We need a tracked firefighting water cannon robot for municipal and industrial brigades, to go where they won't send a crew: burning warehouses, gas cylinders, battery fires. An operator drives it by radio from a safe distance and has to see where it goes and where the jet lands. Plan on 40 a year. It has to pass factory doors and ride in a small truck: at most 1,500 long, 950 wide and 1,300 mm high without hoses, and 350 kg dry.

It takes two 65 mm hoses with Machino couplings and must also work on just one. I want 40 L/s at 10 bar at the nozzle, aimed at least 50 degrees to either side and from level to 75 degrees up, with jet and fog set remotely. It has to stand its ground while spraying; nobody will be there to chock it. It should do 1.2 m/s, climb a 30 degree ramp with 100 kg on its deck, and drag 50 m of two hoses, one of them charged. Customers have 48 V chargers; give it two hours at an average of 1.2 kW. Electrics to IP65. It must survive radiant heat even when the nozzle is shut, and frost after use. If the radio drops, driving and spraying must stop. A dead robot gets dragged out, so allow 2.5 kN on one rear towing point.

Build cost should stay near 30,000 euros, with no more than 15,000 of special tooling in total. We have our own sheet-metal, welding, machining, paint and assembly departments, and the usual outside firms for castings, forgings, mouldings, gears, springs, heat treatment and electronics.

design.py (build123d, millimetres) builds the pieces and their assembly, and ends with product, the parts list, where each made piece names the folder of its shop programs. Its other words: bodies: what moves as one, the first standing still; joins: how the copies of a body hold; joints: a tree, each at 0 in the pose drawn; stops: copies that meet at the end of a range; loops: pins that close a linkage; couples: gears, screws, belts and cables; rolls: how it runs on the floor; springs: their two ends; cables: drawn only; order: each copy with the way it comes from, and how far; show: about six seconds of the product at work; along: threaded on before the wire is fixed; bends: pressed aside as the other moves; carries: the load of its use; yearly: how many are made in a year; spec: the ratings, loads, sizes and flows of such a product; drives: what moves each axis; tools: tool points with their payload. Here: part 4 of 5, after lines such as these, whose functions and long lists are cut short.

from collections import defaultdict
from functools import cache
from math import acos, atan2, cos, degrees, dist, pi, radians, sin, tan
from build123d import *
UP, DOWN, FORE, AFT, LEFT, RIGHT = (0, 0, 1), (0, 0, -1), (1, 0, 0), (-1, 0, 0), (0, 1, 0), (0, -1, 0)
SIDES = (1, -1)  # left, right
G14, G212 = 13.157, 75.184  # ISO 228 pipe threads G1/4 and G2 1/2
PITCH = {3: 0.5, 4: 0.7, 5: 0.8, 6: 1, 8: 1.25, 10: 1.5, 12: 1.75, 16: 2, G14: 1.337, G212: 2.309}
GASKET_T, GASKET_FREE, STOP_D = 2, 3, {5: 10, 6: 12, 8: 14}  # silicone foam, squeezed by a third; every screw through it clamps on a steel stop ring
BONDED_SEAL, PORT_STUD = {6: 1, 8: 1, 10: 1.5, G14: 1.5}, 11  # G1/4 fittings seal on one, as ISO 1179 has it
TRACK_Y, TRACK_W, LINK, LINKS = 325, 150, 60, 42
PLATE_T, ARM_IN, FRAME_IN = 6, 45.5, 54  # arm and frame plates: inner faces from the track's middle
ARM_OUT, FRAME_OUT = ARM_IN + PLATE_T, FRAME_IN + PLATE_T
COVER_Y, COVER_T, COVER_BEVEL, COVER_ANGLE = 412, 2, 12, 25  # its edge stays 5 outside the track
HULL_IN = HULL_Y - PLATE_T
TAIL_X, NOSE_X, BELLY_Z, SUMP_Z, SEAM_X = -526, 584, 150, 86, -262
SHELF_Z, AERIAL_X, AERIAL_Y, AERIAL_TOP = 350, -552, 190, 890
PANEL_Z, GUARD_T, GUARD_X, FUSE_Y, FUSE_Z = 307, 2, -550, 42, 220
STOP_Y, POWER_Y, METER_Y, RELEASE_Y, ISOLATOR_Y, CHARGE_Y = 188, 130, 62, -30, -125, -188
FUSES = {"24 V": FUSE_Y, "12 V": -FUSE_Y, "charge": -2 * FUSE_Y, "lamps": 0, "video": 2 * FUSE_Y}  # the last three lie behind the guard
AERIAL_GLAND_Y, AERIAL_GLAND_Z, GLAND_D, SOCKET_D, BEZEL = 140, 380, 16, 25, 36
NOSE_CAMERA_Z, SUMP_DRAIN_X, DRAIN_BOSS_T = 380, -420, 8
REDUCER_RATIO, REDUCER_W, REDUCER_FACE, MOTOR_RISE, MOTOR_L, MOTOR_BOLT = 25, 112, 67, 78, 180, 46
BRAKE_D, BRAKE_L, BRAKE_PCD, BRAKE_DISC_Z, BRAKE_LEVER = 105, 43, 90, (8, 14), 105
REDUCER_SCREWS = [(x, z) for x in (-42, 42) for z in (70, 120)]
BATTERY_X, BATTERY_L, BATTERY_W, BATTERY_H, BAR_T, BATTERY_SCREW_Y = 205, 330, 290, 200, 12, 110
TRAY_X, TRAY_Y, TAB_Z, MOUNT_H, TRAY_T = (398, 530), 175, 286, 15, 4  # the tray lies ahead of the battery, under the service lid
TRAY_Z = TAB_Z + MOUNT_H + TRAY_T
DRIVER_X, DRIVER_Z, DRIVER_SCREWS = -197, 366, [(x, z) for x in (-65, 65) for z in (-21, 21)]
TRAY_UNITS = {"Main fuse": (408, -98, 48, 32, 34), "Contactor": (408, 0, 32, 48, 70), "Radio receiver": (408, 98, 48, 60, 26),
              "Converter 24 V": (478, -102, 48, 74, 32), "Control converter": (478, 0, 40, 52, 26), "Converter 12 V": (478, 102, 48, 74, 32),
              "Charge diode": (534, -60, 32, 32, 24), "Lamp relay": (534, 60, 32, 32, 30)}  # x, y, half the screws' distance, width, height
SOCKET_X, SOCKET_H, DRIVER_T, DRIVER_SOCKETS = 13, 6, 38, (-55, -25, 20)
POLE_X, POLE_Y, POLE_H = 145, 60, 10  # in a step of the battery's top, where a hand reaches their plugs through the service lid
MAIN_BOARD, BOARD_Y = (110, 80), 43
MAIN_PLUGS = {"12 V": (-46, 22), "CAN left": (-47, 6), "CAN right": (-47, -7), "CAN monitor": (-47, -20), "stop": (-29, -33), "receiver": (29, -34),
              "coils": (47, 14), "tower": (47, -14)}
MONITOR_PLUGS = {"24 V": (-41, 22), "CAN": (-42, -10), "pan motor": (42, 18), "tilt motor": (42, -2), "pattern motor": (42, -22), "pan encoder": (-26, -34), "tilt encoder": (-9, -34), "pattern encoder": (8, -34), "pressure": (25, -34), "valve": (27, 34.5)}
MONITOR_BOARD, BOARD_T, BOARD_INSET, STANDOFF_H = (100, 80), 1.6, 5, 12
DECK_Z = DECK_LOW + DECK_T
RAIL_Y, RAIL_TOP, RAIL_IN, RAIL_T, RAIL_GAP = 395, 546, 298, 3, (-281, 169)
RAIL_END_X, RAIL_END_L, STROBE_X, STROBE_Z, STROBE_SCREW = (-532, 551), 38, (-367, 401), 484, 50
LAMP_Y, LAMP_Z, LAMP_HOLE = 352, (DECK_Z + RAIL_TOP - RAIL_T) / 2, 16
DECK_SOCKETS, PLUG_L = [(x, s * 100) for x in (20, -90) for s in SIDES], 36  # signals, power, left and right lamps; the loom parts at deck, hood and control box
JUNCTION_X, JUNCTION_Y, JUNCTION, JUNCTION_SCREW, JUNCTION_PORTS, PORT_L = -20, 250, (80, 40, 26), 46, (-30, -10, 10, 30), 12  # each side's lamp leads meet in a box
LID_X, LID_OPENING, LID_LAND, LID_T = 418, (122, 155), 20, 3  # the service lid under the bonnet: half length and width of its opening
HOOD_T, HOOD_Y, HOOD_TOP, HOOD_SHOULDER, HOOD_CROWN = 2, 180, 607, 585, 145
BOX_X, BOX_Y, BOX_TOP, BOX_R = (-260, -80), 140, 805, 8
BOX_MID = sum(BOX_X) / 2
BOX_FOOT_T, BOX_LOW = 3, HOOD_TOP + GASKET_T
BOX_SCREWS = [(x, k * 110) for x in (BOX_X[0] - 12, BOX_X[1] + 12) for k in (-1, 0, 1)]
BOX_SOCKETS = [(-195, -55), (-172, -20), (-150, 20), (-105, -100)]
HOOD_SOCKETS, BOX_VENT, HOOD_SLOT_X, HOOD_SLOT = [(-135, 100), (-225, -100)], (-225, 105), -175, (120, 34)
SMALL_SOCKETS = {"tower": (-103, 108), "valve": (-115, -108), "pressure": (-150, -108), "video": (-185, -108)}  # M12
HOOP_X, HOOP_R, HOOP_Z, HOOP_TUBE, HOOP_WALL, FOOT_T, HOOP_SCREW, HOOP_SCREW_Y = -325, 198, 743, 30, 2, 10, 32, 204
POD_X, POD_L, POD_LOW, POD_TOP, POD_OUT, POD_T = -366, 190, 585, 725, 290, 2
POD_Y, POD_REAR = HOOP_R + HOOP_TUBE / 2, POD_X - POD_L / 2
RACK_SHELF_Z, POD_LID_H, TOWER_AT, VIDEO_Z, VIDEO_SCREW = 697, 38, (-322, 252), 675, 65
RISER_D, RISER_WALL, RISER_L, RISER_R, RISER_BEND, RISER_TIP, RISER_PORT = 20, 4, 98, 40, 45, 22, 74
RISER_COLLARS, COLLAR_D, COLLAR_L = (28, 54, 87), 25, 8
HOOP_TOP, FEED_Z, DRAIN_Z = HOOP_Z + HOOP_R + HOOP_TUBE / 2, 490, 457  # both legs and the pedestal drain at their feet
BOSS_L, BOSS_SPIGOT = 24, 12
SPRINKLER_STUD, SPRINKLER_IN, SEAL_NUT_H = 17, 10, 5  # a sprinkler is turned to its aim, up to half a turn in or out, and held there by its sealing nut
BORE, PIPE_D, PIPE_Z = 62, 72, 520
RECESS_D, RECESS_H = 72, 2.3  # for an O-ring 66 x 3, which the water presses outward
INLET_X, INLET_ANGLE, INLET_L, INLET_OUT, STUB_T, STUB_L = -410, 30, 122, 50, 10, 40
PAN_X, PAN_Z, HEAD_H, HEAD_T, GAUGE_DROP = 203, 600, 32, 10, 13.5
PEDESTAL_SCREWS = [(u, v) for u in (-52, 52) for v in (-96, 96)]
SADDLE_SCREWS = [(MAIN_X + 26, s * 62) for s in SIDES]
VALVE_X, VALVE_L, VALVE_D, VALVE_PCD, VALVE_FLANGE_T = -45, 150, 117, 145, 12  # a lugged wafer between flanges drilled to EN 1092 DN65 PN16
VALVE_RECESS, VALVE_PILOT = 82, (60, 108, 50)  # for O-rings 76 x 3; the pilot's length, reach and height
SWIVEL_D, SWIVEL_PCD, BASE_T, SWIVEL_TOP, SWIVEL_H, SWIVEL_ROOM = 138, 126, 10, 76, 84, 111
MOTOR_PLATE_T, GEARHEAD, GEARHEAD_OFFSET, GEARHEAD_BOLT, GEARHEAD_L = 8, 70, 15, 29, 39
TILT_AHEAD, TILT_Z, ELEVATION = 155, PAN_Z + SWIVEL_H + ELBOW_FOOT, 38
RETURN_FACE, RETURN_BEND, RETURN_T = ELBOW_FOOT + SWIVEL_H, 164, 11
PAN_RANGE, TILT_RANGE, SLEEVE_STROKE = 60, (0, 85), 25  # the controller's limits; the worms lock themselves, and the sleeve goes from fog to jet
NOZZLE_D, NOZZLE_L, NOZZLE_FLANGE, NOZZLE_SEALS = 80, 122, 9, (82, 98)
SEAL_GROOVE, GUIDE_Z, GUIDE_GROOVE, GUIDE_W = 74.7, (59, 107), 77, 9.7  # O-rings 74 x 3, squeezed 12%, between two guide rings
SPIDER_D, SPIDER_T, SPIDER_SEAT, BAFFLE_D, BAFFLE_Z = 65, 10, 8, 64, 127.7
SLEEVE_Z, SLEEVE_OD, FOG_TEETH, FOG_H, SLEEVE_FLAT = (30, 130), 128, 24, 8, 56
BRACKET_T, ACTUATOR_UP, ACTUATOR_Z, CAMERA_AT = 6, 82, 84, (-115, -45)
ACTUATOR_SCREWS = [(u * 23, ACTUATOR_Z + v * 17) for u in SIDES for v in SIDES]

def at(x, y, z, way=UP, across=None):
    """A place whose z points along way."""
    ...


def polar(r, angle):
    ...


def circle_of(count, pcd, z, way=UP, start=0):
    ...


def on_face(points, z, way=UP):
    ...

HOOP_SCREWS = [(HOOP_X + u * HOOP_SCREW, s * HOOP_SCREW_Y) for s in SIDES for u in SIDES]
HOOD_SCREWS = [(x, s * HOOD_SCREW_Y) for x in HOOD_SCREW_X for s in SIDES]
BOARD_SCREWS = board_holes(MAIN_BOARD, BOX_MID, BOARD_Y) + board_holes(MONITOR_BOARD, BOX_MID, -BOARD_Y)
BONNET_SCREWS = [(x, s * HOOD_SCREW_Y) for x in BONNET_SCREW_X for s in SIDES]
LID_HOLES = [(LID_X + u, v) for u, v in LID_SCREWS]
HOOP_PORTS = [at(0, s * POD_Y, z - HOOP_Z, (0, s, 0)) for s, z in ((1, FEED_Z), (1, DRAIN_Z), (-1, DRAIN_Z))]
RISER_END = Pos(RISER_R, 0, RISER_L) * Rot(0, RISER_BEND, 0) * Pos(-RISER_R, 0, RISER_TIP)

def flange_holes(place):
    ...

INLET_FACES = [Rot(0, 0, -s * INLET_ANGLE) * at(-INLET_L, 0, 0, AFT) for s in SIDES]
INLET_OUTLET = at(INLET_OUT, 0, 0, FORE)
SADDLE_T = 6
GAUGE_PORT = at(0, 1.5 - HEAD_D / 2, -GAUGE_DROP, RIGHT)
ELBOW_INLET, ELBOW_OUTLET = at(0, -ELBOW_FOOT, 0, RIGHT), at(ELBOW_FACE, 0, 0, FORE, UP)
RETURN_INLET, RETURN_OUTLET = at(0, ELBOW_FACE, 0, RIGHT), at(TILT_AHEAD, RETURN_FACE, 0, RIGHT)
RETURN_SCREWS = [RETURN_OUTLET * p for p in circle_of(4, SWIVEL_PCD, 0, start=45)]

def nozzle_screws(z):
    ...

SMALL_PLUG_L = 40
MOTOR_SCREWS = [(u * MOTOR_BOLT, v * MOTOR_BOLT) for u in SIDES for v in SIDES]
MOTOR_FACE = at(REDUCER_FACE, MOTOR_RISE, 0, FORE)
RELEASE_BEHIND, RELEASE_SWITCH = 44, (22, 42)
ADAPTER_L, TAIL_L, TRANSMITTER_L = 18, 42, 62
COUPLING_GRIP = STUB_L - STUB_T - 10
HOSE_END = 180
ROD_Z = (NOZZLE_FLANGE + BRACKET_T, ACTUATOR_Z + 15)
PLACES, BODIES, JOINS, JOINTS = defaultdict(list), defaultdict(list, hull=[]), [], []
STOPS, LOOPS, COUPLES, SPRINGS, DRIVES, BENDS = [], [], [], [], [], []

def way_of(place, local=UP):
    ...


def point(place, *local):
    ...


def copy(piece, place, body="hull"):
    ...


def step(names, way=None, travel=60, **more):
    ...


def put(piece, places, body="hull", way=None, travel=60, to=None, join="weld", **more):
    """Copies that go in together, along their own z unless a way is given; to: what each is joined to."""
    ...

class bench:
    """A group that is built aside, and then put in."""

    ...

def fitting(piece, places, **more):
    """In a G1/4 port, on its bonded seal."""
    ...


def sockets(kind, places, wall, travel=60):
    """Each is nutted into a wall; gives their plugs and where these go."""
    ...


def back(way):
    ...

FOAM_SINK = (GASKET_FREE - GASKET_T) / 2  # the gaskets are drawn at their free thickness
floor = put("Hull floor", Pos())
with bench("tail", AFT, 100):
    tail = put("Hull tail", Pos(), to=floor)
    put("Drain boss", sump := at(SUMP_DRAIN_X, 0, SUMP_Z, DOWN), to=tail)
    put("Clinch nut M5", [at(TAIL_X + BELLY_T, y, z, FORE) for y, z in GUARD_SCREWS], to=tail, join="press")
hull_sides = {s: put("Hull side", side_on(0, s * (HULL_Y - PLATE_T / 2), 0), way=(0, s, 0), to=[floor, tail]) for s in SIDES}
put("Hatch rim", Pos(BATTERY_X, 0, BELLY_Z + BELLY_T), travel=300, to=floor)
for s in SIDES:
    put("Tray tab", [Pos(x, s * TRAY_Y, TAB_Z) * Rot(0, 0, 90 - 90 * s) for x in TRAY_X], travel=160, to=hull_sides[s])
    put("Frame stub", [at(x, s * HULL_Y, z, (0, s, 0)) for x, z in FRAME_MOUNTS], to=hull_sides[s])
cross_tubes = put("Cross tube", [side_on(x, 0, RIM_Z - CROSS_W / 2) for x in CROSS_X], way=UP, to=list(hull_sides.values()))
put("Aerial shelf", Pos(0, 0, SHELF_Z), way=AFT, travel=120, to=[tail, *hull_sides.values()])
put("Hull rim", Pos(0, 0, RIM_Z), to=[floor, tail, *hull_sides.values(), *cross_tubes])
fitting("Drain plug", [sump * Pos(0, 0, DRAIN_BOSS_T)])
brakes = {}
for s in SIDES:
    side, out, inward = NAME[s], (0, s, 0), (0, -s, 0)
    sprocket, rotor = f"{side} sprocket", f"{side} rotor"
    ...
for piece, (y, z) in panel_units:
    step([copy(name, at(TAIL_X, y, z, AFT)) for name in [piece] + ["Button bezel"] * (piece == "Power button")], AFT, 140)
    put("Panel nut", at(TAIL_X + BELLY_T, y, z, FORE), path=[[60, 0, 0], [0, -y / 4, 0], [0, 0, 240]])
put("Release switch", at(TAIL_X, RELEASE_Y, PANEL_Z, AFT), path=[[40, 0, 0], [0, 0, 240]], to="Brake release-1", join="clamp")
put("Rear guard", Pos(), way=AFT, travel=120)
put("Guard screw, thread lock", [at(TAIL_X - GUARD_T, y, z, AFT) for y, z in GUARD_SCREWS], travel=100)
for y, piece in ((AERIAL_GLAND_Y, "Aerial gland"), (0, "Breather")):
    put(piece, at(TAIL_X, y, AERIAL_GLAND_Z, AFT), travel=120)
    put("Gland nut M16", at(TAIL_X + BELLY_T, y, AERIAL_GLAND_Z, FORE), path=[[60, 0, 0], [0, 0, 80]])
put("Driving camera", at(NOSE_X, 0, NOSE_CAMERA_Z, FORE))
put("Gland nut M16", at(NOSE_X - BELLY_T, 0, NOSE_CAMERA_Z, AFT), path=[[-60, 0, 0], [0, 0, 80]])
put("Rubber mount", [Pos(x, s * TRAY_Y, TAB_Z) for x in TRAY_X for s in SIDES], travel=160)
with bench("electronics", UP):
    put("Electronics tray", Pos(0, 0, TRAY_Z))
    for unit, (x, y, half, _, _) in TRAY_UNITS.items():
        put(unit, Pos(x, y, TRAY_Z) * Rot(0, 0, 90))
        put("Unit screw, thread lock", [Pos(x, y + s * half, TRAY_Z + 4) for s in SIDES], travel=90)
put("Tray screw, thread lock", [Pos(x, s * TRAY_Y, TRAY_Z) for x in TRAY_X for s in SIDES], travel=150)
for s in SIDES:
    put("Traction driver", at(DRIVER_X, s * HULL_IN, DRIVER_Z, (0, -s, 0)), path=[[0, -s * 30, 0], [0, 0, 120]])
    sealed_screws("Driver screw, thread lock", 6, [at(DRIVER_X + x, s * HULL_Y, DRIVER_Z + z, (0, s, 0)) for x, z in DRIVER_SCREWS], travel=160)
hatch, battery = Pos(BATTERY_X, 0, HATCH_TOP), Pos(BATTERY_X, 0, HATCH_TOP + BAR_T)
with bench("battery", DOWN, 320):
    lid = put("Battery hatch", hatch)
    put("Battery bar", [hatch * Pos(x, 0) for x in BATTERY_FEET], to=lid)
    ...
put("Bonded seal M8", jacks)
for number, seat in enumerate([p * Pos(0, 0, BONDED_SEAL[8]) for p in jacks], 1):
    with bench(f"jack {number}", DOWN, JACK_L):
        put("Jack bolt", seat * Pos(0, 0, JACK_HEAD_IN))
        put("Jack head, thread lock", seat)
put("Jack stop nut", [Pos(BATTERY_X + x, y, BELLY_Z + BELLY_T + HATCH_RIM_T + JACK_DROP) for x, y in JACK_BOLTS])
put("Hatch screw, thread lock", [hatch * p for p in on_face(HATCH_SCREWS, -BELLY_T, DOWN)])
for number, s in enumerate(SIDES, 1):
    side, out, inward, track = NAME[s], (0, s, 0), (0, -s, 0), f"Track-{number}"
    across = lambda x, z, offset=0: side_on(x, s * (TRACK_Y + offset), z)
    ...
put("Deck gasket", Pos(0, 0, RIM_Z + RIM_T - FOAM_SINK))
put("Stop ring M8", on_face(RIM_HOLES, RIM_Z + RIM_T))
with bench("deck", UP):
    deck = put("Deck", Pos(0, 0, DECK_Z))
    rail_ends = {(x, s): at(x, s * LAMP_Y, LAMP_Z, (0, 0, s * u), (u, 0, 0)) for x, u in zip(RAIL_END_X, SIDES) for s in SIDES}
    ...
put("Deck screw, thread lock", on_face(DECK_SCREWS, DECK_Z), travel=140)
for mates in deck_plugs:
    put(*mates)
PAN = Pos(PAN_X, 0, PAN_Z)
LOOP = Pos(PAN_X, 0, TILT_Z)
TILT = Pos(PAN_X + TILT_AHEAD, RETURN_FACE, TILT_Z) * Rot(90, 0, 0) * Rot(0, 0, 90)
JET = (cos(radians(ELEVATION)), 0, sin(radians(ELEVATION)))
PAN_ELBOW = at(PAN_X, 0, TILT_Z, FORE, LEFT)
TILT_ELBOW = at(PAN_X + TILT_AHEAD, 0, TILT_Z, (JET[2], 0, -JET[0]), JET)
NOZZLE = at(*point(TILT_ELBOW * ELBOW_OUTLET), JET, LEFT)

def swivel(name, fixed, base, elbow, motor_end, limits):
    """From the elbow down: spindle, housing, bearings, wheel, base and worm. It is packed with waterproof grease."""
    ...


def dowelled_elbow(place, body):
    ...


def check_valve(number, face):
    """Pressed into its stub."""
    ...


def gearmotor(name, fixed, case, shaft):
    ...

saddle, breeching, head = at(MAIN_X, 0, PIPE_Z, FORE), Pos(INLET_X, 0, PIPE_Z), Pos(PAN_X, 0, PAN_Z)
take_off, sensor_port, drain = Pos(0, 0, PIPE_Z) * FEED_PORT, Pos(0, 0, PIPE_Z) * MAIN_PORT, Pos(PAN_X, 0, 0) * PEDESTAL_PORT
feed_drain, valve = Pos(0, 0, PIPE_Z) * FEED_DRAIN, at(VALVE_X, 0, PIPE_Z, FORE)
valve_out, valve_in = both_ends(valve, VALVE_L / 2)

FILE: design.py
with bench("waterway", UP, 200):
    foot = put("Pedestal foot", Pos(PAN_X, 0, DECK_Z))
    pedestal = put("Pedestal", Pos(PAN_X, 0, 0), to=foot)
    put("Pedestal head", head, to=pedestal)
    pipe = put("Main pipe", Pos(0, 0, PIPE_Z), way=AFT, travel=100, to=pedestal)
    put("Valve flange", valve_out, way=AFT, to=pipe)
    put("Port boss", sensor_port, to=pipe)
    put("Port boss", drain, to=pedestal)
    for piece, port in (("Pressure transmitter", sensor_port), ("Drain valve", drain)):
        fitting(piece, [port * Pos(0, 0, BOSS_L)])
    with bench("valve", AFT):
        put("Control valve", valve)
        put("Valve O-ring", [face * Pos(0, 0, -RECESS_H / 2) for face in (valve_in, valve_out)])
    with bench("feed", AFT):
        pipe = put("Feed pipe", Pos(0, 0, PIPE_Z))
        put("Valve flange", valve_in, way=FORE, to=pipe)
        flange = put("Pipe saddle", saddle, way=AFT, to=pipe)
        put("Saddle foot", Pos(0, 0, DECK_Z), way=DOWN, to=flange)
        put("Port boss", [take_off, feed_drain], to=pipe)
    for p in circle_of(4, VALVE_PCD, VALVE_FLANGE_T, start=45):  # each is laid beside the feed pipe from its own side, then pushed through
        put("Valve bolt", valve_in * p, path=[[-202, 0, 0], [0, 2 * point(valve_in * p)[1], 0]])
    put("Valve nut, thread lock", [valve_out * p for p in circle_of(4, VALVE_PCD, VALVE_FLANGE_T, start=45)], travel=30)
    fitting("Drain valve", [feed_drain * Pos(0, 0, BOSS_L)])
    fitting("Hose adapter", [take_off * Pos(0, 0, BOSS_L)])
    put("Hose tail", take_off * Pos(0, 0, BOSS_L + BONDED_SEAL[G14]))
    with bench("inlet", AFT):
        put("Inlet breeching", breeching)
        put("Flange O-ring", [breeching * face * Pos(0, 0, -1.15) for face in (*INLET_FACES, INLET_OUTLET)])
        FLAPS = [check_valve(number, breeching * face) for number, face in enumerate(INLET_FACES, 1)]
        for face in INLET_FACES:
            put("Flange screw, thread lock", flange_holes(breeching * face * Pos(0, 0, STUB_T)))
            put("Inlet coupling", breeching * face * Pos(0, 0, STUB_L - COUPLING_GRIP))
    put("Flange screw, thread lock", flange_holes(saddle * Pos(0, 0, FOOT_T)), travel=40)
    with bench("monitor", UP):
        dowelled_elbow(TILT_ELBOW, "tilt")
        tilt_motor = swivel("tilt", "pan", TILT, TILT_ELBOW, 1, [TILT_RANGE[0] - ELEVATION, TILT_RANGE[1] - ELEVATION])
        gearmotor("tilt", "pan", *tilt_motor)
        put("Return bend", LOOP, "pan", LEFT)
        put("Swivel screw, thread lock", [LOOP * p * at(0, 0, 1 - RETURN_T, DOWN) for p in RETURN_SCREWS], "pan", travel=40)
        with bench("pan swivel", RIGHT, 150):
            dowelled_elbow(PAN_ELBOW, "pan")
            pan_motor = swivel("pan", "hull", PAN, PAN_ELBOW, -1, [-PAN_RANGE, PAN_RANGE])
            put("Flange O-ring", PAN_ELBOW * ELBOW_OUTLET * Pos(0, 0, -1.15), "pan")
        put("Flange screw, thread lock", [LOOP * p * at(0, 0, 1 - RETURN_T, DOWN) for p in flange_holes(RETURN_INLET)], "pan", travel=30)
        put("Flange O-ring", NOZZLE * Pos(0, 0, -1.15), "tilt")
        with bench("nozzle", JET):
            put("Nozzle body", NOZZLE, "tilt")
            put("Nozzle spider", NOZZLE * Pos(0, 0, SPIDER_SEAT - SPIDER_T), "tilt", back(JET))
            put("Nozzle stem", NOZZLE, "tilt", travel=140)
            put("Stem screw, thread lock", NOZZLE * at(0, 0, SPIDER_SEAT - SPIDER_T, DOWN), "tilt")
        put("Nozzle bracket", NOZZLE * Pos(0, 0, NOZZLE_FLANGE), "tilt", travel=140)
        put("Nozzle screw, thread lock", [NOZZLE * p for p in nozzle_screws(ROD_Z[0])], "tilt", travel=140)
        put("Sleeve O-ring", [NOZZLE * Pos(0, 0, z) for z in NOZZLE_SEALS], "tilt", in_place="opened")  # stretched on with silicone grease
        put("Guide ring", [NOZZLE * Pos(0, 0, z) for z in GUIDE_Z], "tilt", in_place="opened")
        put("Pattern sleeve", NOZZLE, "pattern", travel=130)
        actuator = [copy("Actuator", NOZZLE, "pattern"), copy("Actuator rod", NOZZLE * Pos(0, ACTUATOR_UP), "tilt")]
        step(actuator, way_of(NOZZLE, LEFT))
        put("Actuator screw, thread lock", [NOZZLE * at(x, SLEEVE_FLAT + 4, z, LEFT) for x, z in ACTUATOR_SCREWS], "pattern", travel=70)
        camera = NOZZLE * Pos(*CAMERA_AT, ROD_Z[0])
        step([copy("Camera", camera, "tilt"), copy("Camera hood", camera, "tilt")], JET)
        put("Bracket screw, thread lock", [NOZZLE * at(x, y, NOZZLE_FLANGE, DOWN) for x, y in ((0, ACTUATOR_UP), CAMERA_AT)], "tilt", travel=30)
    put("Swivel screw, thread lock", [head * hole for hole in circle_of(4, SWIVEL_PCD, -HEAD_T, DOWN, 45)], travel=200)
put("Foot screw, thread lock", [Pos(PAN_X + u, v, DECK_Z + FOOT_T) for u, v in PEDESTAL_SCREWS], travel=200)
put("Saddle screw, thread lock", on_face(SADDLE_SCREWS, DECK_Z + SADDLE_T), travel=160)
JOINTS.append({"name": "pattern", "type": "slide", "on": "tilt", "moves": "pattern", "at": point(NOZZLE, 0, 0, sum(NOZZLE_SEALS) / 2), "axis": JET, "range": [0, SLEEVE_STROKE]})
DRIVES.append({"joint": "pattern", "by": actuator[::-1], "rated": 400, "peak": 600, "speed": 6})

# ---- Service lid, hoods and control box. With bonnet and lid off, the battery's plugs, the main fuse, the contactor and the converters lie open
service = Pos(LID_X, 0, DECK_Z)
with bench("service lid", path=[[0, 0, 10], [320, 0, 0]]):
    put("Service lid", service * Pos(0, 0, GASKET_T))
    put("Lid gasket", service * Pos(0, 0, -FOAM_SINK), way=DOWN)
    put("Stop ring M5", on_face(LID_HOLES, DECK_Z), way=DOWN)
put("Lid screw, thread lock", on_face(LID_HOLES, DECK_Z + GASKET_T + LID_T), travel=30)
with bench("bonnet", path=[[0, 0, 0.5], [260, 0, 0]]):
    bonnet = put("Bonnet", Pos())
    put("Bonnet nose", Pos(), way=FORE, to=bonnet)
put("Hood screw, thread lock", on_face(BONNET_SCREWS, DECK_Z + HOOD_T), travel=140)
fitting("Pressure gauge", [head * GAUGE_PORT])
with bench("hood", UP, 400):
    hood = put("Hood", Pos())
    put("Hood back", Pos(), way=AFT, to=hood)
    put("Hood step", Pos(), way=FORE, to=hood)
    put("Clinch nut M5", on_face(BOX_SCREWS, HOOD_TOP - HOOD_T, DOWN), to=hood, join="press", travel=200)
    put("Hood grommet", [at(HOOD_SLOT_X, s * HOOD_Y, FEED_Z, (0, s, 0)) for s in SIDES])
    put("Board standoff", on_face(BOARD_SCREWS, HOOD_TOP), way=DOWN, travel=200, to=hood, join="press")
    for kind, spots in (("signal", HOOD_SOCKETS[:1]), ("power", HOOD_SOCKETS[1:]), ("small", SMALL_SOCKETS.values())):
        put(*sockets(kind, on_face(spots, HOOD_TOP - HOOD_T, DOWN), HOOD_T, 200), travel=200)
    put("Breather", at(*BOX_VENT, HOOD_TOP - HOOD_T, DOWN), travel=200)
    put("Gland nut M16", at(*BOX_VENT, HOOD_TOP))
    for s, board in zip(SIDES, ("Main board", "Monitor board")):
        put(board, Pos(BOX_MID, s * BOARD_Y, HOOD_TOP + STANDOFF_H))
    put("Board screw, thread lock", on_face(BOARD_SCREWS, HOOD_TOP + STANDOFF_H + BOARD_T))
put("Hood screw, thread lock", on_face(HOOD_SCREWS, DECK_Z + HOOD_T), travel=200)
gearmotor("pan", "hull", *pan_motor)
put("Box gasket", Pos(0, 0, HOOD_TOP - FOAM_SINK))
put("Stop ring M5", on_face(BOX_SCREWS, HOOD_TOP))
with bench("control box", UP, 260):
    box = put("Control box", Pos())
    ends = [put("Control box end", Pos(x - s * HOOD_T / 2, 0, 0), way=(s, 0, 0), to=box) for x, s in zip(BOX_X, (-1, 1))]
    put("Control box foot", Pos(0, 0, BOX_LOW), way=DOWN, to=[box, *ends])
    box_plugs = sockets("signal", on_face(BOX_SOCKETS, BOX_TOP), HOOD_T, 220)
put("Hood screw, thread lock", on_face(BOX_SCREWS, BOX_LOW + BOX_FOOT_T), travel=220)
put(*box_plugs)

# ---- Rack
riser, (feed, *leg_drains) = Pos(HOOP_X, 0, HOOP_TOP), [Pos(HOOP_X, 0, HOOP_Z) * port for port in HOOP_PORTS]

with bench("rack", UP, 420):
    hoop = put("Hoop", Pos(HOOP_X, 0, HOOP_Z))
    put("Hoop foot", [Pos(HOOP_X, s * HOOP_SCREW_Y, DECK_Z) * Rot(0, 0, 90 - 90 * s) for s in SIDES], way=DOWN, to=hoop)
    pods = {s: put("Pod", Pos(POD_X, 0, 0) * Rot(0, 0, 90 - 90 * s), way=(0, s, 0), to=hoop) for s in SIDES}
    for s, web in zip(SIDES, ("Pod web", "Pod web open")):
        put(web, at(POD_REAR + POD_T, s * (POD_Y + POD_T), POD_TOP - POD_T, (s, 0, 0), (0, s, 0)), way=AFT, to=pods[s])
    put("Pod lid", Pos(POD_X, -(POD_Y + POD_OUT) / 2 - 2, POD_TOP + POD_LID_H), to=pods[-1])
    shelf = put("Rack shelf", Pos(), way=AFT, travel=140, to=[hoop, *pods.values()])
    for s in SIDES:
        put("Rack gusset", at(HOOP_X - HOOP_TUBE / 2 - POD_T / 2, s * POD_Y, RACK_SHELF_Z, (-s, 0, 0), (0, -s, 0)), way=AFT, travel=140, to=[hoop, shelf])
    branch = riser * at(-RISER_D / 2, 0, RISER_PORT, AFT)
    with bench("riser", UP, 60):
        riser_name = put("Sprinkler pipe", riser, to=hoop)
        for z in RISER_COLLARS[::-1]:
            put("Riser collar", riser * Pos(0, 0, z), way=DOWN, travel=110, to=riser_name)
        put("Port boss", branch, to=riser_name)
    put("Port boss", [feed, *leg_drains], to=hoop)
    fitting("Hose adapter", [feed * Pos(0, 0, BOSS_L)])
    fitting("Drain valve", [port * Pos(0, 0, BOSS_L) for port in leg_drains])
    for number, port in enumerate((riser * RISER_END, branch * Pos(0, 0, BOSS_L) * Rot(0, 0, 90)), 1):
        with bench(f"sprinkler {number}", way_of(port), 60):
            put("Sprinkler", port * Pos(0, 0, SPRINKLER_STUD - SPRINKLER_IN))
            put("Sprinkler seal nut", port, way=back(way_of(port)))
    put("Signal tower", Pos(*TOWER_AT, POD_TOP))
    put("Tower nut", at(*TOWER_AT, POD_TOP - POD_T, DOWN))
    put("Video transmitter", Pos(POD_X, -POD_Y - POD_T, VIDEO_Z) * Rot(0, 0, 180), way=RIGHT, travel=110)
    put("Video screw, thread lock", [at(POD_X + u * VIDEO_SCREW, -POD_Y, VIDEO_Z - 20, LEFT) for u in SIDES])
put("Foot screw, thread lock", on_face(HOOP_SCREWS, DECK_Z + FOOT_T), travel=300)
put("Hose tail", feed * Pos(0, 0, BOSS_L + BONDED_SEAL[G14]), path=[[0, 12, 0], [200, 0, 0], [0, 0, 700]])

# ---- Aerials and hoses
put("Aerial", [Pos(AERIAL_X, s * AERIAL_Y, SHELF_Z) for s in SIDES], travel=30)
put("Aerial nut", [at(AERIAL_X, s * AERIAL_Y, SHELF_Z - PLATE_T, DOWN) for s in SIDES], path=[[0, 0, -11], [-80, 0, 0]])
HOSES = [breeching * face * Pos(0, 0, STUB_L - COUPLING_GRIP + 30) for face in INLET_FACES]
for number, hose in enumerate(HOSES, 1):
    step([tail_end := copy("Hose coupling", hose), copy("Release ring", hose), copy("Hose cuff", hose)], way_of(hose))
    JOINS.append([tail_end, f"Inlet coupling-{number}", "snap"])  # by the sprung claws inside the coupling


# ======== Cables and hoses

def run(d, finish, *corners):
    """Straights with bends of a little over three diameters; all on the hull."""
    points = [Vector(c) for c in corners]
    ways = [(b - a).normalized() for a, b in zip(points, points[1:])]
    through = [(points[0], ways[0])]
    for p, before, after in zip(points[1:], ways, ways[1:]):
        back_off = 3.3 * d * tan(radians(before.get_angle(after)) / 2)
        through += [(p - before * back_off, before), (p + after * back_off, after)]
    return sweep_of(d, finish, *[("hull", p, way) for p, way in (*through, (points[-1], ways[-1]))])


def sweep_of(d, finish, *through):
    rounded = lambda vector: [round(v, 3) for v in vector]
    return {"d": d, "finish": finish, "through": [[body, rounded(p), rounded(Vector(way).normalized())] for body, p, way in through]}


def over(d, finish, start, end, level, *between):
    """Up from one socket, across at this height, and down into another."""
    return run(d, finish, start, *[(*p[:2], level) for p in (start, *between, end)], end)


def socket(name, side=0):
    x, y, _, _, high = TRAY_UNITS[name]
    return x, y + side * SOCKET_X, TRAY_Z + high + SOCKET_H


def plug(name):
    s, plugs = (1, MAIN_PLUGS) if name in MAIN_PLUGS else (-1, MONITOR_PLUGS)
    return point(Pos(BOX_MID, s * BOARD_Y, HOOD_TOP), *plugs[name], STANDOFF_H + BOARD_T + 7)


def behind_panel(y, depth, z=PANEL_Z + 10):
    return TAIL_X + depth, y, z


LANES = {s: iter([(s * y, z) for z in range(364, 310, -11) for y in (182, 193, 204)]) for s in SIDES}


def aft(d, finish, start, s, *onward):
    """Up from a socket under the service lid, and back through the next free lane between the battery and the hull's side."""
    y, z = next(LANES[s])
    level = max(start[2] + 3.4 * d, 396)
    return run(d, finish, start, (*start[:2], level), (start[0], y, level), (BATTERY_X + 95, y, z), (BATTERY_X - 180, y, z), *onward)


def into_driver(s, k):
    x, y = DRIVER_X + DRIVER_SOCKETS[k], HULL_IN - DRIVER_T - SOCKET_H
    return [(x + 150, s * (y - 45 - 11 * k), DRIVER_Z), (x, s * (y - 45 - 11 * k), DRIVER_Z), (x, s * y, DRIVER_Z)]


def into_panel(y, depth, z=PANEL_Z):
    """Over the drives, and into the back of a switch or fuse holder."""
    return [(-60, y * 0.6, z if z > FUSE_Z else PANEL_Z + 20), (TAIL_X + 220, y * 0.6, z if z > FUSE_Z else PANEL_Z), behind_panel(y, depth + 50, z), behind_panel(y, depth, z)]


def across_panel(d, finish, start, end, *between):
    """From the back of one unit in the rear panel to that of another: (y, depth, z) of each, and (y, z) of the corners between."""
    out = max(start[1], end[1]) + 4 * d
    return run(d, finish, behind_panel(*start), *[behind_panel(y, out, z) for y, z in (start[::2], *between, end[::2])], behind_panel(*end))


def up_to_deck(k, lane=0):
    return [(*under_deck(k, lane)[:2], 360), under_deck(k, lane)]


def lamp_leads(s):
    """One trunk from the deck's plug to the junction box, and a lead from a gland of its own to each lamp."""
    (x, y), box, low = DECK_SOCKETS[2 if s > 0 else 3], junctions[s], DECK_Z + JUNCTION[2] / 2
    top = point(box, 0, 0, JUNCTION[2] + PORT_L)
    trunk = run(8, LEAD, (x, y, DECK_Z + PLUG_L), (x, y, FEED_Z + 8), *[(HOOD_SLOT_X + 30, s * v, FEED_Z + 8) for v in (150, JUNCTION_Y)], *upright(top, FEED_Z + 8))
    ends = [[(RAIL_END_X[0] + 70, s * LAMP_Y, LAMP_Z), (RAIL_END_X[0] + 16, s * LAMP_Y, LAMP_Z)], *[[(u, s * 350, STROBE_Z), (u, s * RAIL_Y, STROBE_Z)] for u in STROBE_X], [(RAIL_END_X[1] - 70, s * LAMP_Y, LAMP_Z), (RAIL_END_X[1] - 16, s * LAMP_Y, LAMP_Z)]]
    return [trunk] + [run(5, LEAD, (JUNCTION_X + u, s * (JUNCTION_Y + JUNCTION[1] / 2 + PORT_L), low), (JUNCTION_X + u, s * lane, low), ((JUNCTION_X + 3 * end[0][0]) / 4, s * lane, low), *end)
                      for u, lane, end in zip(JUNCTION_PORTS, (312, 322, 322, 312), ends)]


def under_deck(k, lane=0):
    u, v = polar(6.3, 45 * lane) if lane else (0, 0)
    return DECK_SOCKETS[k][0] + u, DECK_SOCKETS[k][1] + v, DECK_Z - 12


def at_hood(k, lane=0, z=HOOD_TOP - HOOD_T + 12):
    """On a hood socket's back, inside the control box."""
    u, v = polar(6.3, 45 * lane) if lane else (0, 0)
    return HOOD_SOCKETS[k][0] + u, HOOD_SOCKETS[k][1] + v, z


def at_small(name, inside=False):
    """The end of a small plug under the hood, or its socket's back in the control box."""
    return *SMALL_SOCKETS[name], HOOD_TOP - HOOD_T + (12 if inside else -SMALL_PLUG_L)


def jumper(k, s):
    """Between the plugs of deck and hood, with the slack to lift the hood and reach under it."""
    (x0, y), (x1, _) = DECK_SOCKETS[k], HOOD_SOCKETS[k]
    through = ((x0, y, DECK_Z + PLUG_L), UP), ((x0 - 42, y + s * 40, 540), AFT), ((x1 + 42, y + s * 40, 515), AFT), ((x1, y, HOOD_PLUG_Z), UP)
    return sweep_of(11, LEAD, *[("hull", p, way) for p, way in through])


def in_hood(start, end, lane):
    """Inside the control box."""
    return over(4, LEAD, start, end, HOOD_TOP + 55 + 5 * lane)


def release_cable(s):
    anchor, handle = brakes[s] * Pos(-BRAKE_LEVER, 0, 2), (TAIL_X + RELEASE_BEHIND, RELEASE_Y + 4 * s, PANEL_Z)
    return sweep_of(5, MINUS, ("hull", handle, FORE), ("hull", (-375, handle[1], 280), (1, 0, -0.2)), ("hull", point(anchor), FORE))


def from_box(d, k, *onward):
    return sweep_of(d, SLEEVE, ("hull", (*BOX_SOCKETS[k], BOX_TOP + PLUG_L), UP), *onward)


def fire_hose(coupling, *onward):
    return sweep_of(62, "#e6e6e2 rubber", ("hull", point(coupling, 0, 0, HOSE_END), way_of(coupling)), *[("hull", *p) for p in onward])


def in_box(name, k):
    x, y, z = plug(name)
    return run(6, LEAD, (x, y, z), (x, y, z + 40), (*BOX_SOCKETS[k], BOX_TOP - 70), (*BOX_SOCKETS[k], TAIL_Z))


PLUS, MINUS, LEAD, SLEEVE = "red rubber", "black rubber", "dark grey rubber", "#d8553a silicone"
TAIL_Z, HOOD_PLUG_Z = BOX_TOP - 12, HOOD_TOP - HOOD_T - PLUG_L  # the backs of the control box's sockets, and the ends of the hood's plugs
POLES = {s: point(battery, POLE_X, s * POLE_Y, BATTERY_H) for s in SIDES}  # plus on the right
upright = lambda end, level: [(*end[:2], level), end]
aerial_foot = lambda s: (AERIAL_X, s * (AERIAL_Y - 11), SHELF_Z + 48)
to_aerial = lambda s: [(TAIL_X - 44, s * AERIAL_GLAND_Y, AERIAL_GLAND_Z), (TAIL_X - 42, s * (AERIAL_GLAND_Y + 8), SHELF_Z + 62), aerial_foot(s)]
VIDEO_SOCKETS = [(POD_X + 90, -POD_Y - POD_T - 72, VIDEO_Z + z) for z in (-15, 20)]
ISOLATOR_IN, ISOLATOR_OUT = ((ISOLATOR_Y + u, 50, PANEL_Z) for u in (-5, 5))
STOP_BACK, POWER_BACK, METER_BACK, CHARGE_BACK = ((y, depth, PANEL_Z) for y, depth in ((STOP_Y, 44), (POWER_Y, 36), (METER_Y, 22), (CHARGE_Y, 30)))
SWITCH_BACK = (RELEASE_Y, RELEASE_SWITCH[1], PANEL_Z + 18)
fuse = lambda name, end: (FUSES[name] + 4 * end, 28, FUSE_Z)
camera_back = (NOSE_X - 16, 0, NOSE_CAMERA_Z)
sensor_end = point(sensor_port, 0, 0, BOSS_L + BONDED_SEAL[G14] + TRANSMITTER_L)
pilot_end = point(valve, 18 - VALVE_PILOT[1], 0, -VALVE_PILOT[0] / 2 - SOCKET_H)
hose_end = lambda port: point(port, 0, 0, BOSS_L + BONDED_SEAL[G14] + TAIL_L)

# Rails
#   48 V, 60 Ah battery with BMS: 125 A fuse, isolator, contactor, then both traction drivers (35 A rated and 60 A peak each). These cores are 16 mm2, those to the branch fuses 10 mm2.
#   Charging, 20 A: from the socket through a 30 A fuse and a blocking diode to the main fuse, on the battery's side of the isolator. It charges with the robot isolated, and the battery can't feed the socket's pins.
#   24 V 10 A: from the contactor through the left 10 A fuse and a converter to the monitor board, which drives the pan and tilt gear motors (1.7 A each), the pattern actuator (0.5 A) and the control valve (0.4 A).
#   12 V 5 A, for control only: from the isolator through the right 10 A fuse, the power button and its own converter to the main board (1 A: receiver, contactor coil, and the signal tower behind a resettable fuse).
#   12 V 30 A, for what lies outside: a second converter on the power button feeds the lamp relay (11 A) through a 15 A fuse, and both cameras and the video transmitter (1.1 A) through a 3 A fuse.
#   5 V 0.5 A, on each board: controller, CAN port, and the monitor's encoders, potentiometer and pressure transmitter.
# Each traction driver feeds its motor (phases, Hall encoder and thermistor in one cable) and its brake (24 V output), and takes its orders from the main board over CAN.
# The contactor's coil runs through the stop button, the brake release's switch and the charging socket's contact in series. Any of them cuts every drive and shuts the water, so the robot neither drives nor sprays
#   with its brakes freed by hand or its charger plugged in. The second contacts of button and release, in series, tell the main board, which lights the tower red.
# Recoil: the control valve holds the nozzle's pressure under a ceiling of 0.6 MPa with the jet level (31 L/s), rising to 1 MPa at 30 degrees (40 L/s), whatever the pump gives. The monitor board sets it from the
#   tilt encoder, checks it on the transmitter, and lowers the nozzle no faster than the pressure falls. With no current, or a lost signal, the valve shuts; the cooling water is taken off before it.
# Plugs, each on one round cable. Signal jumper, 19 poles: control 12 V 2, CAN 3 + 3, receiver 3, lamp relay 2, contactor 2, stop 2, driving camera 2. Power jumper, 4 of 6: 24 V, and 12 V for video.
#   Lamp trunks, 2 of 6. Sleeved cables, of 19: pan, tilt and pattern 5 each, camera 4. Small plugs, of 8: tower 4, valve 2, pressure 3, video 6. Both aerials' coax runs unbroken from its radio.
#   On the boards each pin-out has its own JST plug: supply VH 3, motors VH 2, valve XH 2, CAN XH 3, coils of contactor and lamp relay XH 4, stop PH 2, sensors PH 3, tower PH 4, receiver PH 5.
# Grey and sleeved cables hold all the cores of their load, and each ends in a keyed plug. Clips and the spare length that lets hatch, deck and box come away aren't drawn
CABLES = [
    over(9, PLUS, POLES[-1], socket("Main fuse", 1), 400),
    *[aft(9, PLUS, socket("Contactor", 1), s, *into_driver(s, 0)) for s in SIDES],
    *[aft(9, MINUS, POLES[1], s, *into_driver(s, 1)) for s in SIDES],
    aft(9, PLUS, socket("Main fuse", -1), -1, *into_panel(*ISOLATOR_IN)),
    aft(9, PLUS, socket("Contactor", -1), -1, *into_panel(*ISOLATOR_OUT)),
    across_panel(6, PLUS, CHARGE_BACK, fuse("charge", -1), (ISOLATOR_Y - 15, 281), (fuse("charge", -1)[0], 281)),
    aft(6, PLUS, socket("Charge diode", -1), -1, *into_panel(*fuse("charge", 1))),
    over(6, PLUS, socket("Charge diode", 1), socket("Main fuse", -1), 380),
    aft(6, MINUS, POLES[1], -1, *into_panel(*CHARGE_BACK)),
    aft(8, PLUS, socket("Contactor", 1), 1, *into_panel(*fuse("24 V", 1))),
    aft(4, PLUS, socket("Converter 24 V", -1), -1, *into_panel(*fuse("24 V", -1))),
    across_panel(8, PLUS, ISOLATOR_OUT, fuse("12 V", -1)),
    across_panel(4, PLUS, fuse("12 V", 1), POWER_BACK),
    aft(4, PLUS, socket("Control converter", -1), 1, *into_panel(*POWER_BACK)),
    over(4, PLUS, socket("Control converter", -1), socket("Converter 12 V", -1), 366),
    *[over(4, MINUS, POLES[1], socket(name, -1), 402) for name in ("Converter 24 V", "Converter 12 V", "Control converter")],
    across_panel(4, LEAD, POWER_BACK, METER_BACK),
    aft(4, MINUS, POLES[1], 1, *into_panel(*METER_BACK)),
    *[run(d, MINUS, (x, s * 199, DRIVER_Z - 30), (x, s * 199, 275), (x, s * y, z)) for s in SIDES for d, x, y, z in ((12, DRIVER_X - 35, 191, 253), (5, DRIVER_X + 26, 192, 255))],
    *[release_cable(s) for s in SIDES],
    # The main board: to the hood's signal socket, through the jumper, and on from the deck's
    *[in_hood(plug(name), at_hood(0, lane), lane) for lane, name in enumerate(("12 V", "receiver", "coils", "coils", "stop", "CAN left", "CAN right"))],
    *[jumper(k, s) for k, s in enumerate(SIDES)],
    *[aft(4, LEAD, socket(*end), 1, *up_to_deck(0, lane)) for lane, end in enumerate((("Control converter", 1), ("Radio receiver", 1), ("Lamp relay", -1)))],
    *[run(4, LEAD, *up_to_deck(0, lane)[::-1], *into_panel(*STOP_BACK)) for lane in (3, 4)],
    *[run(4, LEAD, *up_to_deck(0, lane)[::-1], *into_driver(s, 2)) for s, lane in zip(SIDES, (5, 6))],
    across_panel(5, LEAD, STOP_BACK, SWITCH_BACK),
    across_panel(4, LEAD, SWITCH_BACK, CHARGE_BACK),
    aft(4, LEAD, socket("Contactor", -1), -1, *into_panel(*CHARGE_BACK)),
    in_hood(plug("tower"), at_small("tower", True), 0),
    run(5, LEAD, *upright(at_small("tower"), FEED_Z)[::-1], *[(HOOD_SLOT_X + 12, y, FEED_Z) for y in (150, 235)], (*TOWER_AT, FEED_Z + 50), (*TOWER_AT, POD_TOP - 16)),
    over(4, LEAD, plug("CAN monitor"), plug("CAN"), HOOD_TOP + 50),
    aft(4, MINUS, socket("Radio receiver", -1), 1, (-60, AERIAL_GLAND_Y, AERIAL_GLAND_Z), *to_aerial(1)),
    # Lamps and video
    *[aft(d, PLUS, socket("Converter 12 V", 1), 1, *into_panel(*fuse(name, 1))) for d, name in ((5, "lamps"), (4, "video"))],
    aft(5, PLUS, socket("Lamp relay", -1), -1, *into_panel(*fuse("lamps", -1))),
    over(4, MINUS, socket("Converter 12 V", 1), socket("Lamp relay", -1), 364),
    *[aft(6, LEAD, socket("Lamp relay", 1), s, *up_to_deck(k)) for s, k in zip(SIDES, (2, 3))],
    *[cable for s in SIDES for cable in lamp_leads(s)],
    run(4, PLUS, *up_to_deck(1, 2)[::-1], *into_panel(*fuse("video", -1))),
    aft(4, MINUS, socket("Converter 12 V", 1), -1, *up_to_deck(1, 6)),
    *[run(4, LEAD, camera_back, (camera_back[0] - 16, 0, NOSE_CAMERA_Z), (camera_back[0] - 16, s * 176, NOSE_CAMERA_Z), (BATTERY_X + 130, s * 156, 352), (BATTERY_X - 180, s * 156, 352), *up_to_deck(k, 7)) for k, s in enumerate(SIDES)],
    *[in_hood(at_hood(k, 7), at_small("video", True), 7) for k in (0, 1)],
    *[run(4, LEAD, *upright(start, HOOD_TOP + 70)[::-1], (*BOX_SOCKETS[0], BOX_TOP - 70), (*BOX_SOCKETS[0], TAIL_Z)) for start in (at_hood(1, 5), at_small("video", True))],
    run(6, LEAD, *upright(at_small("video"), FEED_Z - 4)[::-1], *[(SMALL_SOCKETS["video"][0], VIDEO_SOCKETS[1][1], z) for z in (FEED_Z - 4, VIDEO_SOCKETS[1][2])], VIDEO_SOCKETS[1]),
    run(4, MINUS, VIDEO_SOCKETS[0], *[(-245, VIDEO_SOCKETS[0][1], z) for z in (VIDEO_SOCKETS[0][2], DECK_Z + 3)], (-510, -270, DECK_Z + 3), (-525, -AERIAL_GLAND_Y, DECK_Z + 3), (TAIL_X - 46, -AERIAL_GLAND_Y, DECK_Z + 3), (TAIL_X - 46, -AERIAL_GLAND_Y - 8, aerial_foot(-1)[2]), aerial_foot(-1)),
    # The monitor: fire-sleeved loops leave the slack for pan and tilt
    aft(5, LEAD, socket("Converter 24 V", 1), -1, *up_to_deck(1)),
    over(5, LEAD, at_hood(1, 2), plug("24 V"), HOOD_TOP + 70),
    run(4, LEAD, sensor_end, (sensor_end[0], -160, PIPE_Z), (SMALL_SOCKETS["pressure"][0], -160, PIPE_Z + 16), *upright(at_small("pressure"), PIPE_Z + 20)),
    run(4, LEAD, pilot_end, (pilot_end[0] - 16, *pilot_end[1:]), *upright(at_small("valve"), PIPE_Z)),
    *[in_hood(at_small(name, True), plug(name), 1) for name in ("pressure", "valve")],
    *[in_box(f"{name} {part}", k) for k, name in enumerate(("pattern", "tilt", "pan"), 1) for part in ("motor", "encoder")],
    from_box(24, 0, ("hull", (-60, -55, 954), FORE), ("pan", (180, -76, 812), (1, -0.1, -0.8)), ("tilt", (360, -124, 738), (1, -0.2, 0.1)), ("tilt", point(NOZZLE, CAMERA_AT[0], CAMERA_AT[1] + 26, 61), (1, 0, 0.25))),
    from_box(18, 1, ("hull", (-48, -22, 942), FORE), ("pan", (198, -50, 828), (1, -0.2, -0.7)), ("tilt", (352, -92, 806), (0.7, 0, 0.7)), ("pattern", point(NOZZLE, -24, ACTUATOR_UP + 25, ACTUATOR_Z), LEFT)),
    from_box(24, 2, ("hull", (-30, 25, 935), FORE), ("pan", (180, 44, 832), (1, 0.2, -0.3)), ("pan", (320, 104, 866), (1, 0.15, 0.4)), ("pan", point(tilt_motor[0], 0, GEARHEAD_OFFSET, 70), FORE)),
    from_box(16, 3, ("hull", (-50, -100, 896), FORE), ("hull", (12, -100, 826), DOWN), ("hull", (-52, -80, 716), DOWN), ("hull", point(pan_motor[0], 0, GEARHEAD_OFFSET, 110), FORE)),
    # Cooling water to the hoop, and the two supply hoses
    sweep_of(14, MINUS, ("hull", hose_end(take_off), LEFT), ("hull", (HOOD_SLOT_X - 30, HOOD_Y, FEED_Z), (-0.3, 1, 0)), ("hull", (HOOP_X + 108, 285, FEED_Z), LEFT), ("hull", (HOOP_X + 54, 337, FEED_Z), AFT),
             ("hull", hose_end(feed), RIGHT)),
    fire_hose(HOSES[0], ((-1085, 350, 374), (-1, 0.3, -0.5)), ((-1530, 420, 115), (-1, 0.05, -0.55)), ((-1850, 420, 31), AFT)),
    fire_hose(HOSES[1], ((-752, -290, 425), (0.15, -0.7, -0.7)), ((-750, -435, 235), (-0.3, -0.5, -0.8)), ((-1060, -480, 75), (-1, -0.1, -0.3)), ((-1480, -560, 31), (-1, -0.3, 0)), ((-1860, -700, 31), (-1, -0.4, 0))),
]

# ======== Pieces

A2, FLAKE = {"finish": "stainless steel", "material": "stainless steel 304"}, {"finish": "zinc flake steel"}  # thread lock also seals each thread that reaches into hull or control box


def standard(size, kind=None):
    return {"bought": size, **(kind or {})}


def unit(name, finish, grams, threads=None, **more):
    return {"bought": name, "finish": finish, "grams": grams, **({"threads": threads} if threads else {}), **more}


def female(d, mouth, depth, pitch=None):
    return {"male": False, "d": d, "pitch": pitch or PITCH[d], "from": point(mouth), "to": point(mouth, 0, 0, -depth)}


def male(d, length, pitch=None):
    return {"male": True, "d": d, "pitch": pitch or PITCH[d], "from": [0, 0, 0], "to": [0, 0, -length]}


COVER_GAP = COVER_Y - COVER_T - TRACK_Y - FRAME_OUT
DAMPER = "coil-over damper 150 mm, 28 stroke, 20 mm bushed eyes, spring 85 N/mm, 101 free and 90 fitted"
REDUCER = "bevel-helical reducer 25:1, 25 mm hollow output, 200 N m"
MOTOR = "brushless motor 48 V 1500 W 3000 rpm, with Hall encoder and thermistor"
BRAKE = "spring-applied holding brake 24 V 25 W, 8 N m, keyed hub, hand release lever"
CHECK_VALVE = "dual-plate check valve insert for a 64 bore, stainless, with springs, EPDM seat and outer seal, PN16"
GEARMOTOR = "DC gear motor 24 V 40 W, 36:1, 87 rpm, 3 N m, with multi-turn absolute encoder and suppressor, IP67"
ACTUATOR = "linear actuator 24 V 12 W, 400 N, 25 stroke, with potentiometer, IP67"
STROBE = "LED strobe 12 V 6 W, IP67"
CAMERA = "bullet camera 12 V 3 W, IP67"
HOSE = "fire hose 65 mm with Machino male coupling"
POWER_BUTTON = "lit power switch 22 mm, 48 V 10 A, IP67"
M23_SOCKET, M23_PLUG = [male(25, 12, 1.5), {"male": True, "d": 23, "pitch": 1, "from": [0, 0, 4], "to": [0, 0, 16]}], [female(23, at(0, 0, 6, DOWN), 10, 1)]

MADE = [
    ("mild steel S235", "#17181a paint", ["Hull side", "Hull tail", "Hull floor", "Hull rim", "Cross tube", "Battery bar", "Tray tab", "Frame stub", "Aerial shelf", "Hatch rim", "Battery hatch", "Drain boss"]),
    ("structural steel S355", "#17181a paint", ["Frame plate", "Arm plate", "Bogie plate", "Tension yoke", "Yoke leg", "Tension bar"]),
    ("steel C45", "zinc steel", ["Drive housing", "Sprocket hub", "Frame post", "Horn pin", "Frame spacer", "Wheel axle", "Roller axle"]),
    ("steel C45", "#17181a paint", ["Sprocket"]),
    ("alloy steel 42CrMo4", "blackened steel", ["Drive shaft", "Worm"]),
    ("alloy steel 42CrMo4", "zinc steel", ["Spring seat"]),
    ("mild steel S235", "zinc steel", ["Hub washer"]),
    ("acetal (POM)", "black plastic", ["Pivot sleeve", "Horn spacer", "Anchor spacer"]),
    ("aluminium 6061-T6", "#232427 anodised aluminium", ["Wheel", "Return roller", "Swivel housing", "Motor plate", "Nozzle body", "Pattern sleeve"]),
    ("aluminium 6061-T6", "#b81c26 anodised aluminium", ["Swivel base", "Inlet stub"]),
    ("stainless steel 303", "stainless steel", ["Nozzle stem"]),
    ("spring steel", "#17181a paint", ["Tension spring"]),
    ("aluminium 5052-H32", "#cf1f2a paint", ["Rear guard", "Side cover right", "Side cover left", "Hood", "Hood back", "Hood step", "Bonnet", "Bonnet nose", "Control box", "Control box end",
     "Control box foot"]),
    ("aluminium 5052-H32", "#f0b414 paint", ["Deck", "Service lid", "Rail left", "Rail right", "Rail end"]),
    ("aluminium 5052-H32", "aluminium", ["Electronics tray"]),
    ("foam", "black rubber", ["Deck gasket", "Lid gasket", "Hatch gasket", "Box gasket"]),
    ("stainless steel 304", "#cf1f2a paint", ["Hoop", "Hoop foot", "Pod", "Pod web", "Pod web open", "Pod lid", "Rack shelf", "Rack gusset", "Sprinkler pipe", "Riser collar", "Port boss", "Pipe saddle",
     "Saddle foot", "Feed pipe", "Valve flange", "Main pipe", "Pedestal", "Pedestal foot", "Pedestal head"]),
    ("stainless steel 304", "stainless steel", ["Spindle", "Nozzle spider", "Nozzle bracket", "Worm cover"]),
    ("aluminium A356", "#cf1f2a paint", ["Inlet breeching", "Elbow", "Return bend"]),
    ("phosphor bronze", "bronze", ["Idler slider"]),
    ("FR4", "green", ["Main board", "Monitor board"]),
]
BOUGHT = {
    "Battery screw, thread lock": standard("ISO4762 M8x12", FLAKE),
    "Motor screw, thread lock": standard("ISO4762 M8x25", FLAKE),
    "Brake screw, thread lock": standard("ISO4762 M5x50", FLAKE),
    "Housing screw, thread lock": standard("ISO4762 M6x16", FLAKE),
    "Sprocket screw, thread lock": standard("ISO4762 M8x25", FLAKE),
    "Unit screw, thread lock": standard("ISO4762 M4x8", A2),
    "Board screw, thread lock": standard("ISO4762 M3x8", A2),
    "Tray screw, thread lock": standard("ISO4762 M6x10", A2),
    "Deck screw, thread lock": standard("ISO4762 M8x16", A2),
    "Foot screw, thread lock": standard("ISO4762 M8x25", A2),
    "Saddle screw, thread lock": standard("ISO4762 M6x16", A2),
    "Flange screw, thread lock": standard("ISO4762 M8x20", A2),
    "Swivel screw, thread lock": standard("ISO4762 M6x30", A2),
    "Gearmotor screw, thread lock": standard("ISO4762 M5x45", A2),
    "Stem screw, thread lock": standard("ISO4762 M8x20", A2),
    "Nozzle screw, thread lock": standard("ISO4762 M8x25", A2),
    "Actuator screw, thread lock": standard("ISO4762 M4x10", A2),
    "Bracket screw, thread lock": standard("ISO4762 M6x16", A2),
    "Reducer screw, thread lock": standard("ISO4017 M10x20", FLAKE),
    "Axle screw, thread lock": unit("flange bolt DIN 6921 M10 x 20, 10.9", "zinc flake steel", 27, [male(10, 20)]),
    "Idler screw, thread lock": unit("flange bolt DIN 6921 M10 x 30, 10.9", "zinc flake steel", 32, [male(10, 30)]),
    "Frame bolt, thread lock": unit("flange bolt DIN 6921 M10 x 140, 10.9", "zinc flake steel", 100, [male(10, 140)]),
    "Driver screw, thread lock": standard("ISO4017 M6x14", FLAKE),
    "Tension screw": standard("ISO4017 M12x200", FLAKE),
    "Jack bolt": standard("ROD M8x260", A2),
    "Jack head, thread lock": standard("DIN1587 M8", A2),
    "Jack stop nut": standard("ISO7040 M8"),
    "Valve bolt": standard("ISO4017 M16x200", A2),
    "Valve nut, thread lock": standard("ISO4032 M16", A2),
    "Rail screw, thread lock": standard("ISO7380 M4x8", A2),
    "Guard screw, thread lock": standard("ISO7380 M5x8", A2),
    "Cover screw, thread lock": standard("ISO7380 M6x12", A2),
    "Strobe screw, thread lock": standard("ISO7380 M4x12", A2),
    "Junction screw, thread lock": standard("ISO7380 M4x12", A2),
    "Hatch screw, thread lock": standard("ISO4017 M6x12", A2),
    "Hood screw, thread lock": standard("ISO7380 M5x10", A2),
    "Lid screw, thread lock": standard("ISO7380 M5x16", A2),
    "Video screw, thread lock": standard("ISO7380 M5x10", A2),
    "Spindle screw, thread lock": standard("ISO10642 M6x16", A2),
    "Plate screw, thread lock": standard("ISO10642 M5x16", A2),
    "Tension nut": standard("ISO4035 M12"),
    "Seat nut, thread lock": standard("ISO4032 M12"),
    "Tension washer": standard("ISO7089 M12"),
    "Dowel 6": standard("ISO2338 6x16", A2),
    "Dowel 8": standard("ISO2338 8x16", A2),
    "Aerial nut": standard("ISO4035 M10"),
    "Tower nut": standard("ISO4035 M12"),
    "Clinch nut M4": standard("CLINCH M4"),
    "Stop ring M5": unit("shim ring DIN 988 5 x 10 x 2, stainless", "stainless steel", 0.9),
    "Stop ring M6": unit("shim ring DIN 988 6 x 12 x 2, stainless", "stainless steel", 1.3),
    "Stop ring M8": unit("shim ring DIN 988 8 x 14 x 2, stainless", "stainless steel", 1.6),
    "Bonded seal M6": unit("bonded seal M6, 6.7 x 11 x 1, steel ring with NBR lip", "zinc steel", 0.4),
    "Bonded seal M8": unit("bonded seal M8, 8.7 x 14 x 1, steel ring with NBR lip", "zinc steel", 0.7),
    "Bonded seal M10": unit("bonded seal M10, 10.7 x 16 x 1.5, steel ring with NBR lip", "zinc steel", 1.1),
    "Port seal": unit("bonded seal for G1/4, 14 x 18.7 x 1.5, stainless ring with NBR lip", "stainless steel", 1.2),
    "Hood grommet": unit("oval grommet for a slot 120 x 34, EPDM", "black rubber", 12, material="rubber"),
    "Clinch nut M5": standard("CLINCH M5"),
    "Clinch nut M6": standard("CLINCH M6"),
    "Blind clinch nut M5": unit("blind self-clinching nut M5, closed end, stainless", "stainless steel", 3, [female(5, at(0, 0, -1, DOWN), 9.5)]),
    "Panel nut": unit("lock nut M22 x 1", "brass", 6, [female(22, Pos(0, 0, 5), 5, 1)]),
    "Gland nut M16": unit("lock nut M16 x 1.5", "nickel", 5, [female(16, Pos(0, 0, 4), 4, 1.5)]),
    "Gland nut M25": unit("lock nut M25 x 1.5", "nickel", 9, [female(25, Pos(0, 0, 4), 4, 1.5)]),
    "Bearing 6204 inner": unit("ball bearing 6204-2RS C3, 20 x 47 x 14", "steel", 35),
    "Bearing 6204 outer": unit("ball bearing 6204-2RS C3, 20 x 47 x 14", "steel", 75),
    "Bearing 6002 inner": unit("stainless ball bearing S6002-2RS, 15 x 32 x 9", "steel", 12),
    "Bearing 6002 outer": unit("stainless ball bearing S6002-2RS, 15 x 32 x 9", "steel", 18),
    "Bearing 6206 inner": unit("ball bearing 6206-2RS C3, 30 x 62 x 16", "steel", 70),
    "Bearing 6206 outer": unit("ball bearing 6206-2RS C3, 30 x 62 x 16", "steel", 130),
    "Bearing 6915 inner": unit("stainless ball bearing S6915-2RS C3, 75 x 105 x 16", "steel", 150),
    "Bearing 6915 outer": unit("stainless ball bearing S6915-2RS C3, 75 x 105 x 16", "steel", 210),
    "Worm wheel": unit("throated worm wheel, module 2, 52 teeth, CuSn12, bore 75 with keyway", "bronze", 560, material="phosphor bronze"),
    "Shaft seal": unit("shaft seal 30 x 47 x 7, double lip", "black rubber", 12, material="rubber NBR"),
    "Swivel seal": unit("shaft seal 80 x 90 x 5, springless lip", "black rubber", 9, material="rubber NBR"),
    "Cover plug": unit("blanking plug for a 22 mm hole, EPDM", "black rubber", 3, material="rubber EPDM"),
    "Guide ring": unit("split guide ring 77 x 80 x 9.7, PTFE with bronze", "#6b4a32 plastic", 11, material="PTFE", flexible=True),
    "Grease nipple": unit("grease nipple DIN 71412 A M6 x 1, stainless", "stainless steel", 3, [male(6, 5.5)]),
    "Spigot O-ring": standard("ORING 107x2"),
    "Housing O-ring": standard("ORING 75x2"),
    "Flange O-ring": standard("ORING 66x3"),
    "Base O-ring": standard("ORING 76x3"),
    "Valve O-ring": standard("ORING 76x3"),
    "Spindle O-ring": standard("ORING 70x3"),
    "Sleeve O-ring": standard("ORING 74x3"),
    "Drive key": unit("parallel key DIN 6885 A 8 x 7 x 36", "steel", 15),
    "Wheel key": unit("parallel key DIN 6885 A 6 x 6 x 16, stainless", "stainless steel", 4),
    "Circlip": unit("circlip DIN 471 75 x 2.5, stainless", "stainless steel", 25, flexible=True),
    "Axle circlip": unit("circlip DIN 471 20 x 1.2, stainless", "stainless steel", 1.5),
    "Board standoff": unit("blind self-clinching standoff M3 x 14, closed flush head, stainless", "stainless steel", 2, [female(3, Pos(0, 0, STANDOFF_H), 9)]),
    "Cover standoff": unit("hexagon standoff M6 x 25, male and female, stainless", "stainless steel", 26, [male(6, 6), female(6, Pos(0, 0, COVER_GAP), 14)]),
    "Rubber mount": unit("anti-vibration mount 20 x 15, M6 male and female", "black rubber", 15, [male(6, 8), female(6, Pos(0, 0, MOUNT_H), 7)]),
    "Panel socket": unit("keyed circular bulkhead socket M23, 6 poles of 20 A, IP67", "nickel", 45, M23_SOCKET),
    "Cable plug": unit("keyed circular cable plug M23, 6 poles of 20 A, for one cable of 7 to 12, IP67", "nickel", 70, M23_PLUG),
    "Signal socket": unit("keyed circular bulkhead socket M23, 19 poles of 8 A, screened, IP67", "nickel", 45, M23_SOCKET),
    "Signal plug": unit("keyed circular cable plug M23, 19 poles of 8 A, screened, for one cable of 7 to 12, IP67", "nickel", 70, M23_PLUG),
    "Small socket": unit("keyed circular bulkhead socket M12, 8 poles of 2 A, screened, IP67", "nickel", 15, [male(16, 12, 1.5), {"male": True, "d": 12, "pitch": 1, "from": [0, 0, 4], "to": [0, 0, 14]}]),
    "Small plug": unit("keyed circular plug M12, 8 poles of 2 A, screened, moulded on its cable, IP67", "black plastic", 14, [female(12, at(0, 0, 6, DOWN), 8, 1)]),
    "Lamp junction box": unit("junction box with terminals for 15 A and five cable glands, IP67", "black plastic", 90),
    "Aerial gland": unit("cable gland M16 x 1.5, IP68", "black plastic", 9, [male(16, 12, 1.5)]),
    "Breather": unit("membrane vent plug M16 x 1.5, IP67", "black plastic", 6, [male(16, 16, 1.5)]),
    "Track": unit("rubber track belt 150 x 60 x 42, flame retardant, steel cores", "black rubber", 12500, material="rubber"),
    "Damper body": unit(DAMPER, "blackened steel", 260),
    "Damper spring": unit(DAMPER, "red paint", 290),
    "Damper rod": unit(DAMPER, "chrome", 150),
    "Recoil spring": unit("die spring ISO 10243 extra heavy 40 x 20, 487 N/mm, 64 free and 63.5 fitted", "yellow paint", 300),
    "Reducer": unit(REDUCER, "grey paint", 4600, [female(8, MOTOR_FACE * Pos(u, v), 16) for u, v in MOTOR_SCREWS] + [female(10, p, 18) for u in SIDES for p in on_face(REDUCER_SCREWS, u * REDUCER_W / 2, (0, 0, u))]),
    "Reducer output": unit(REDUCER, "steel", 1400),
    "Reducer input": unit(REDUCER, "steel", 1000),
    "Drive motor": unit(MOTOR, "black paint", 4400, [female(5, p, 10) for p in circle_of(3, BRAKE_PCD, MOTOR_L)]),
    "Drive rotor": unit(MOTOR, "steel", 1900),
    "Drive brake": unit(BRAKE, "zinc steel", 1400),
    "Brake disc": unit(BRAKE, "steel", 160),
    "Brake release": unit("twist-lock pull handle for two Bowden cables, 22 mm, IP67", "#f0b414 plastic", 140, [male(22, 18, 1)]),
    "Release switch": unit("clip-on switch block for a 22 mm pull handle, two NC contacts, 24 V 3 A", "black plastic", 25),
    "Battery": unit("lithium battery 48 V 60 Ah, with BMS protection, thermistor and keyed pole plugs", "#27548c paint", 24000),
    "Traction driver": unit("brushless motor driver 48 V 60 A, CAN, with 24 V brake output", "aluminium", 650, [female(6, p, 10) for p in on_face(DRIVER_SCREWS, 0, DOWN)]),
    "Contactor": unit("contactor 48 V 150 A with precharge, coil 12 V 4 W", "black plastic", 430),
    "Main fuse": unit("fuse 125 A 58 V in its holder", "black plastic", 110),
    "Converter 24 V": unit("DC converter 48 V to 24 V 10 A", "aluminium", 420),
    "Converter 12 V": unit("DC converter 48 V to 12 V 30 A", "aluminium", 520),
    "Control converter": unit("DC converter 48 V to 12 V 5 A", "aluminium", 130),
    "Charge diode": unit("ideal blocking diode 60 V 50 A", "aluminium", 70),
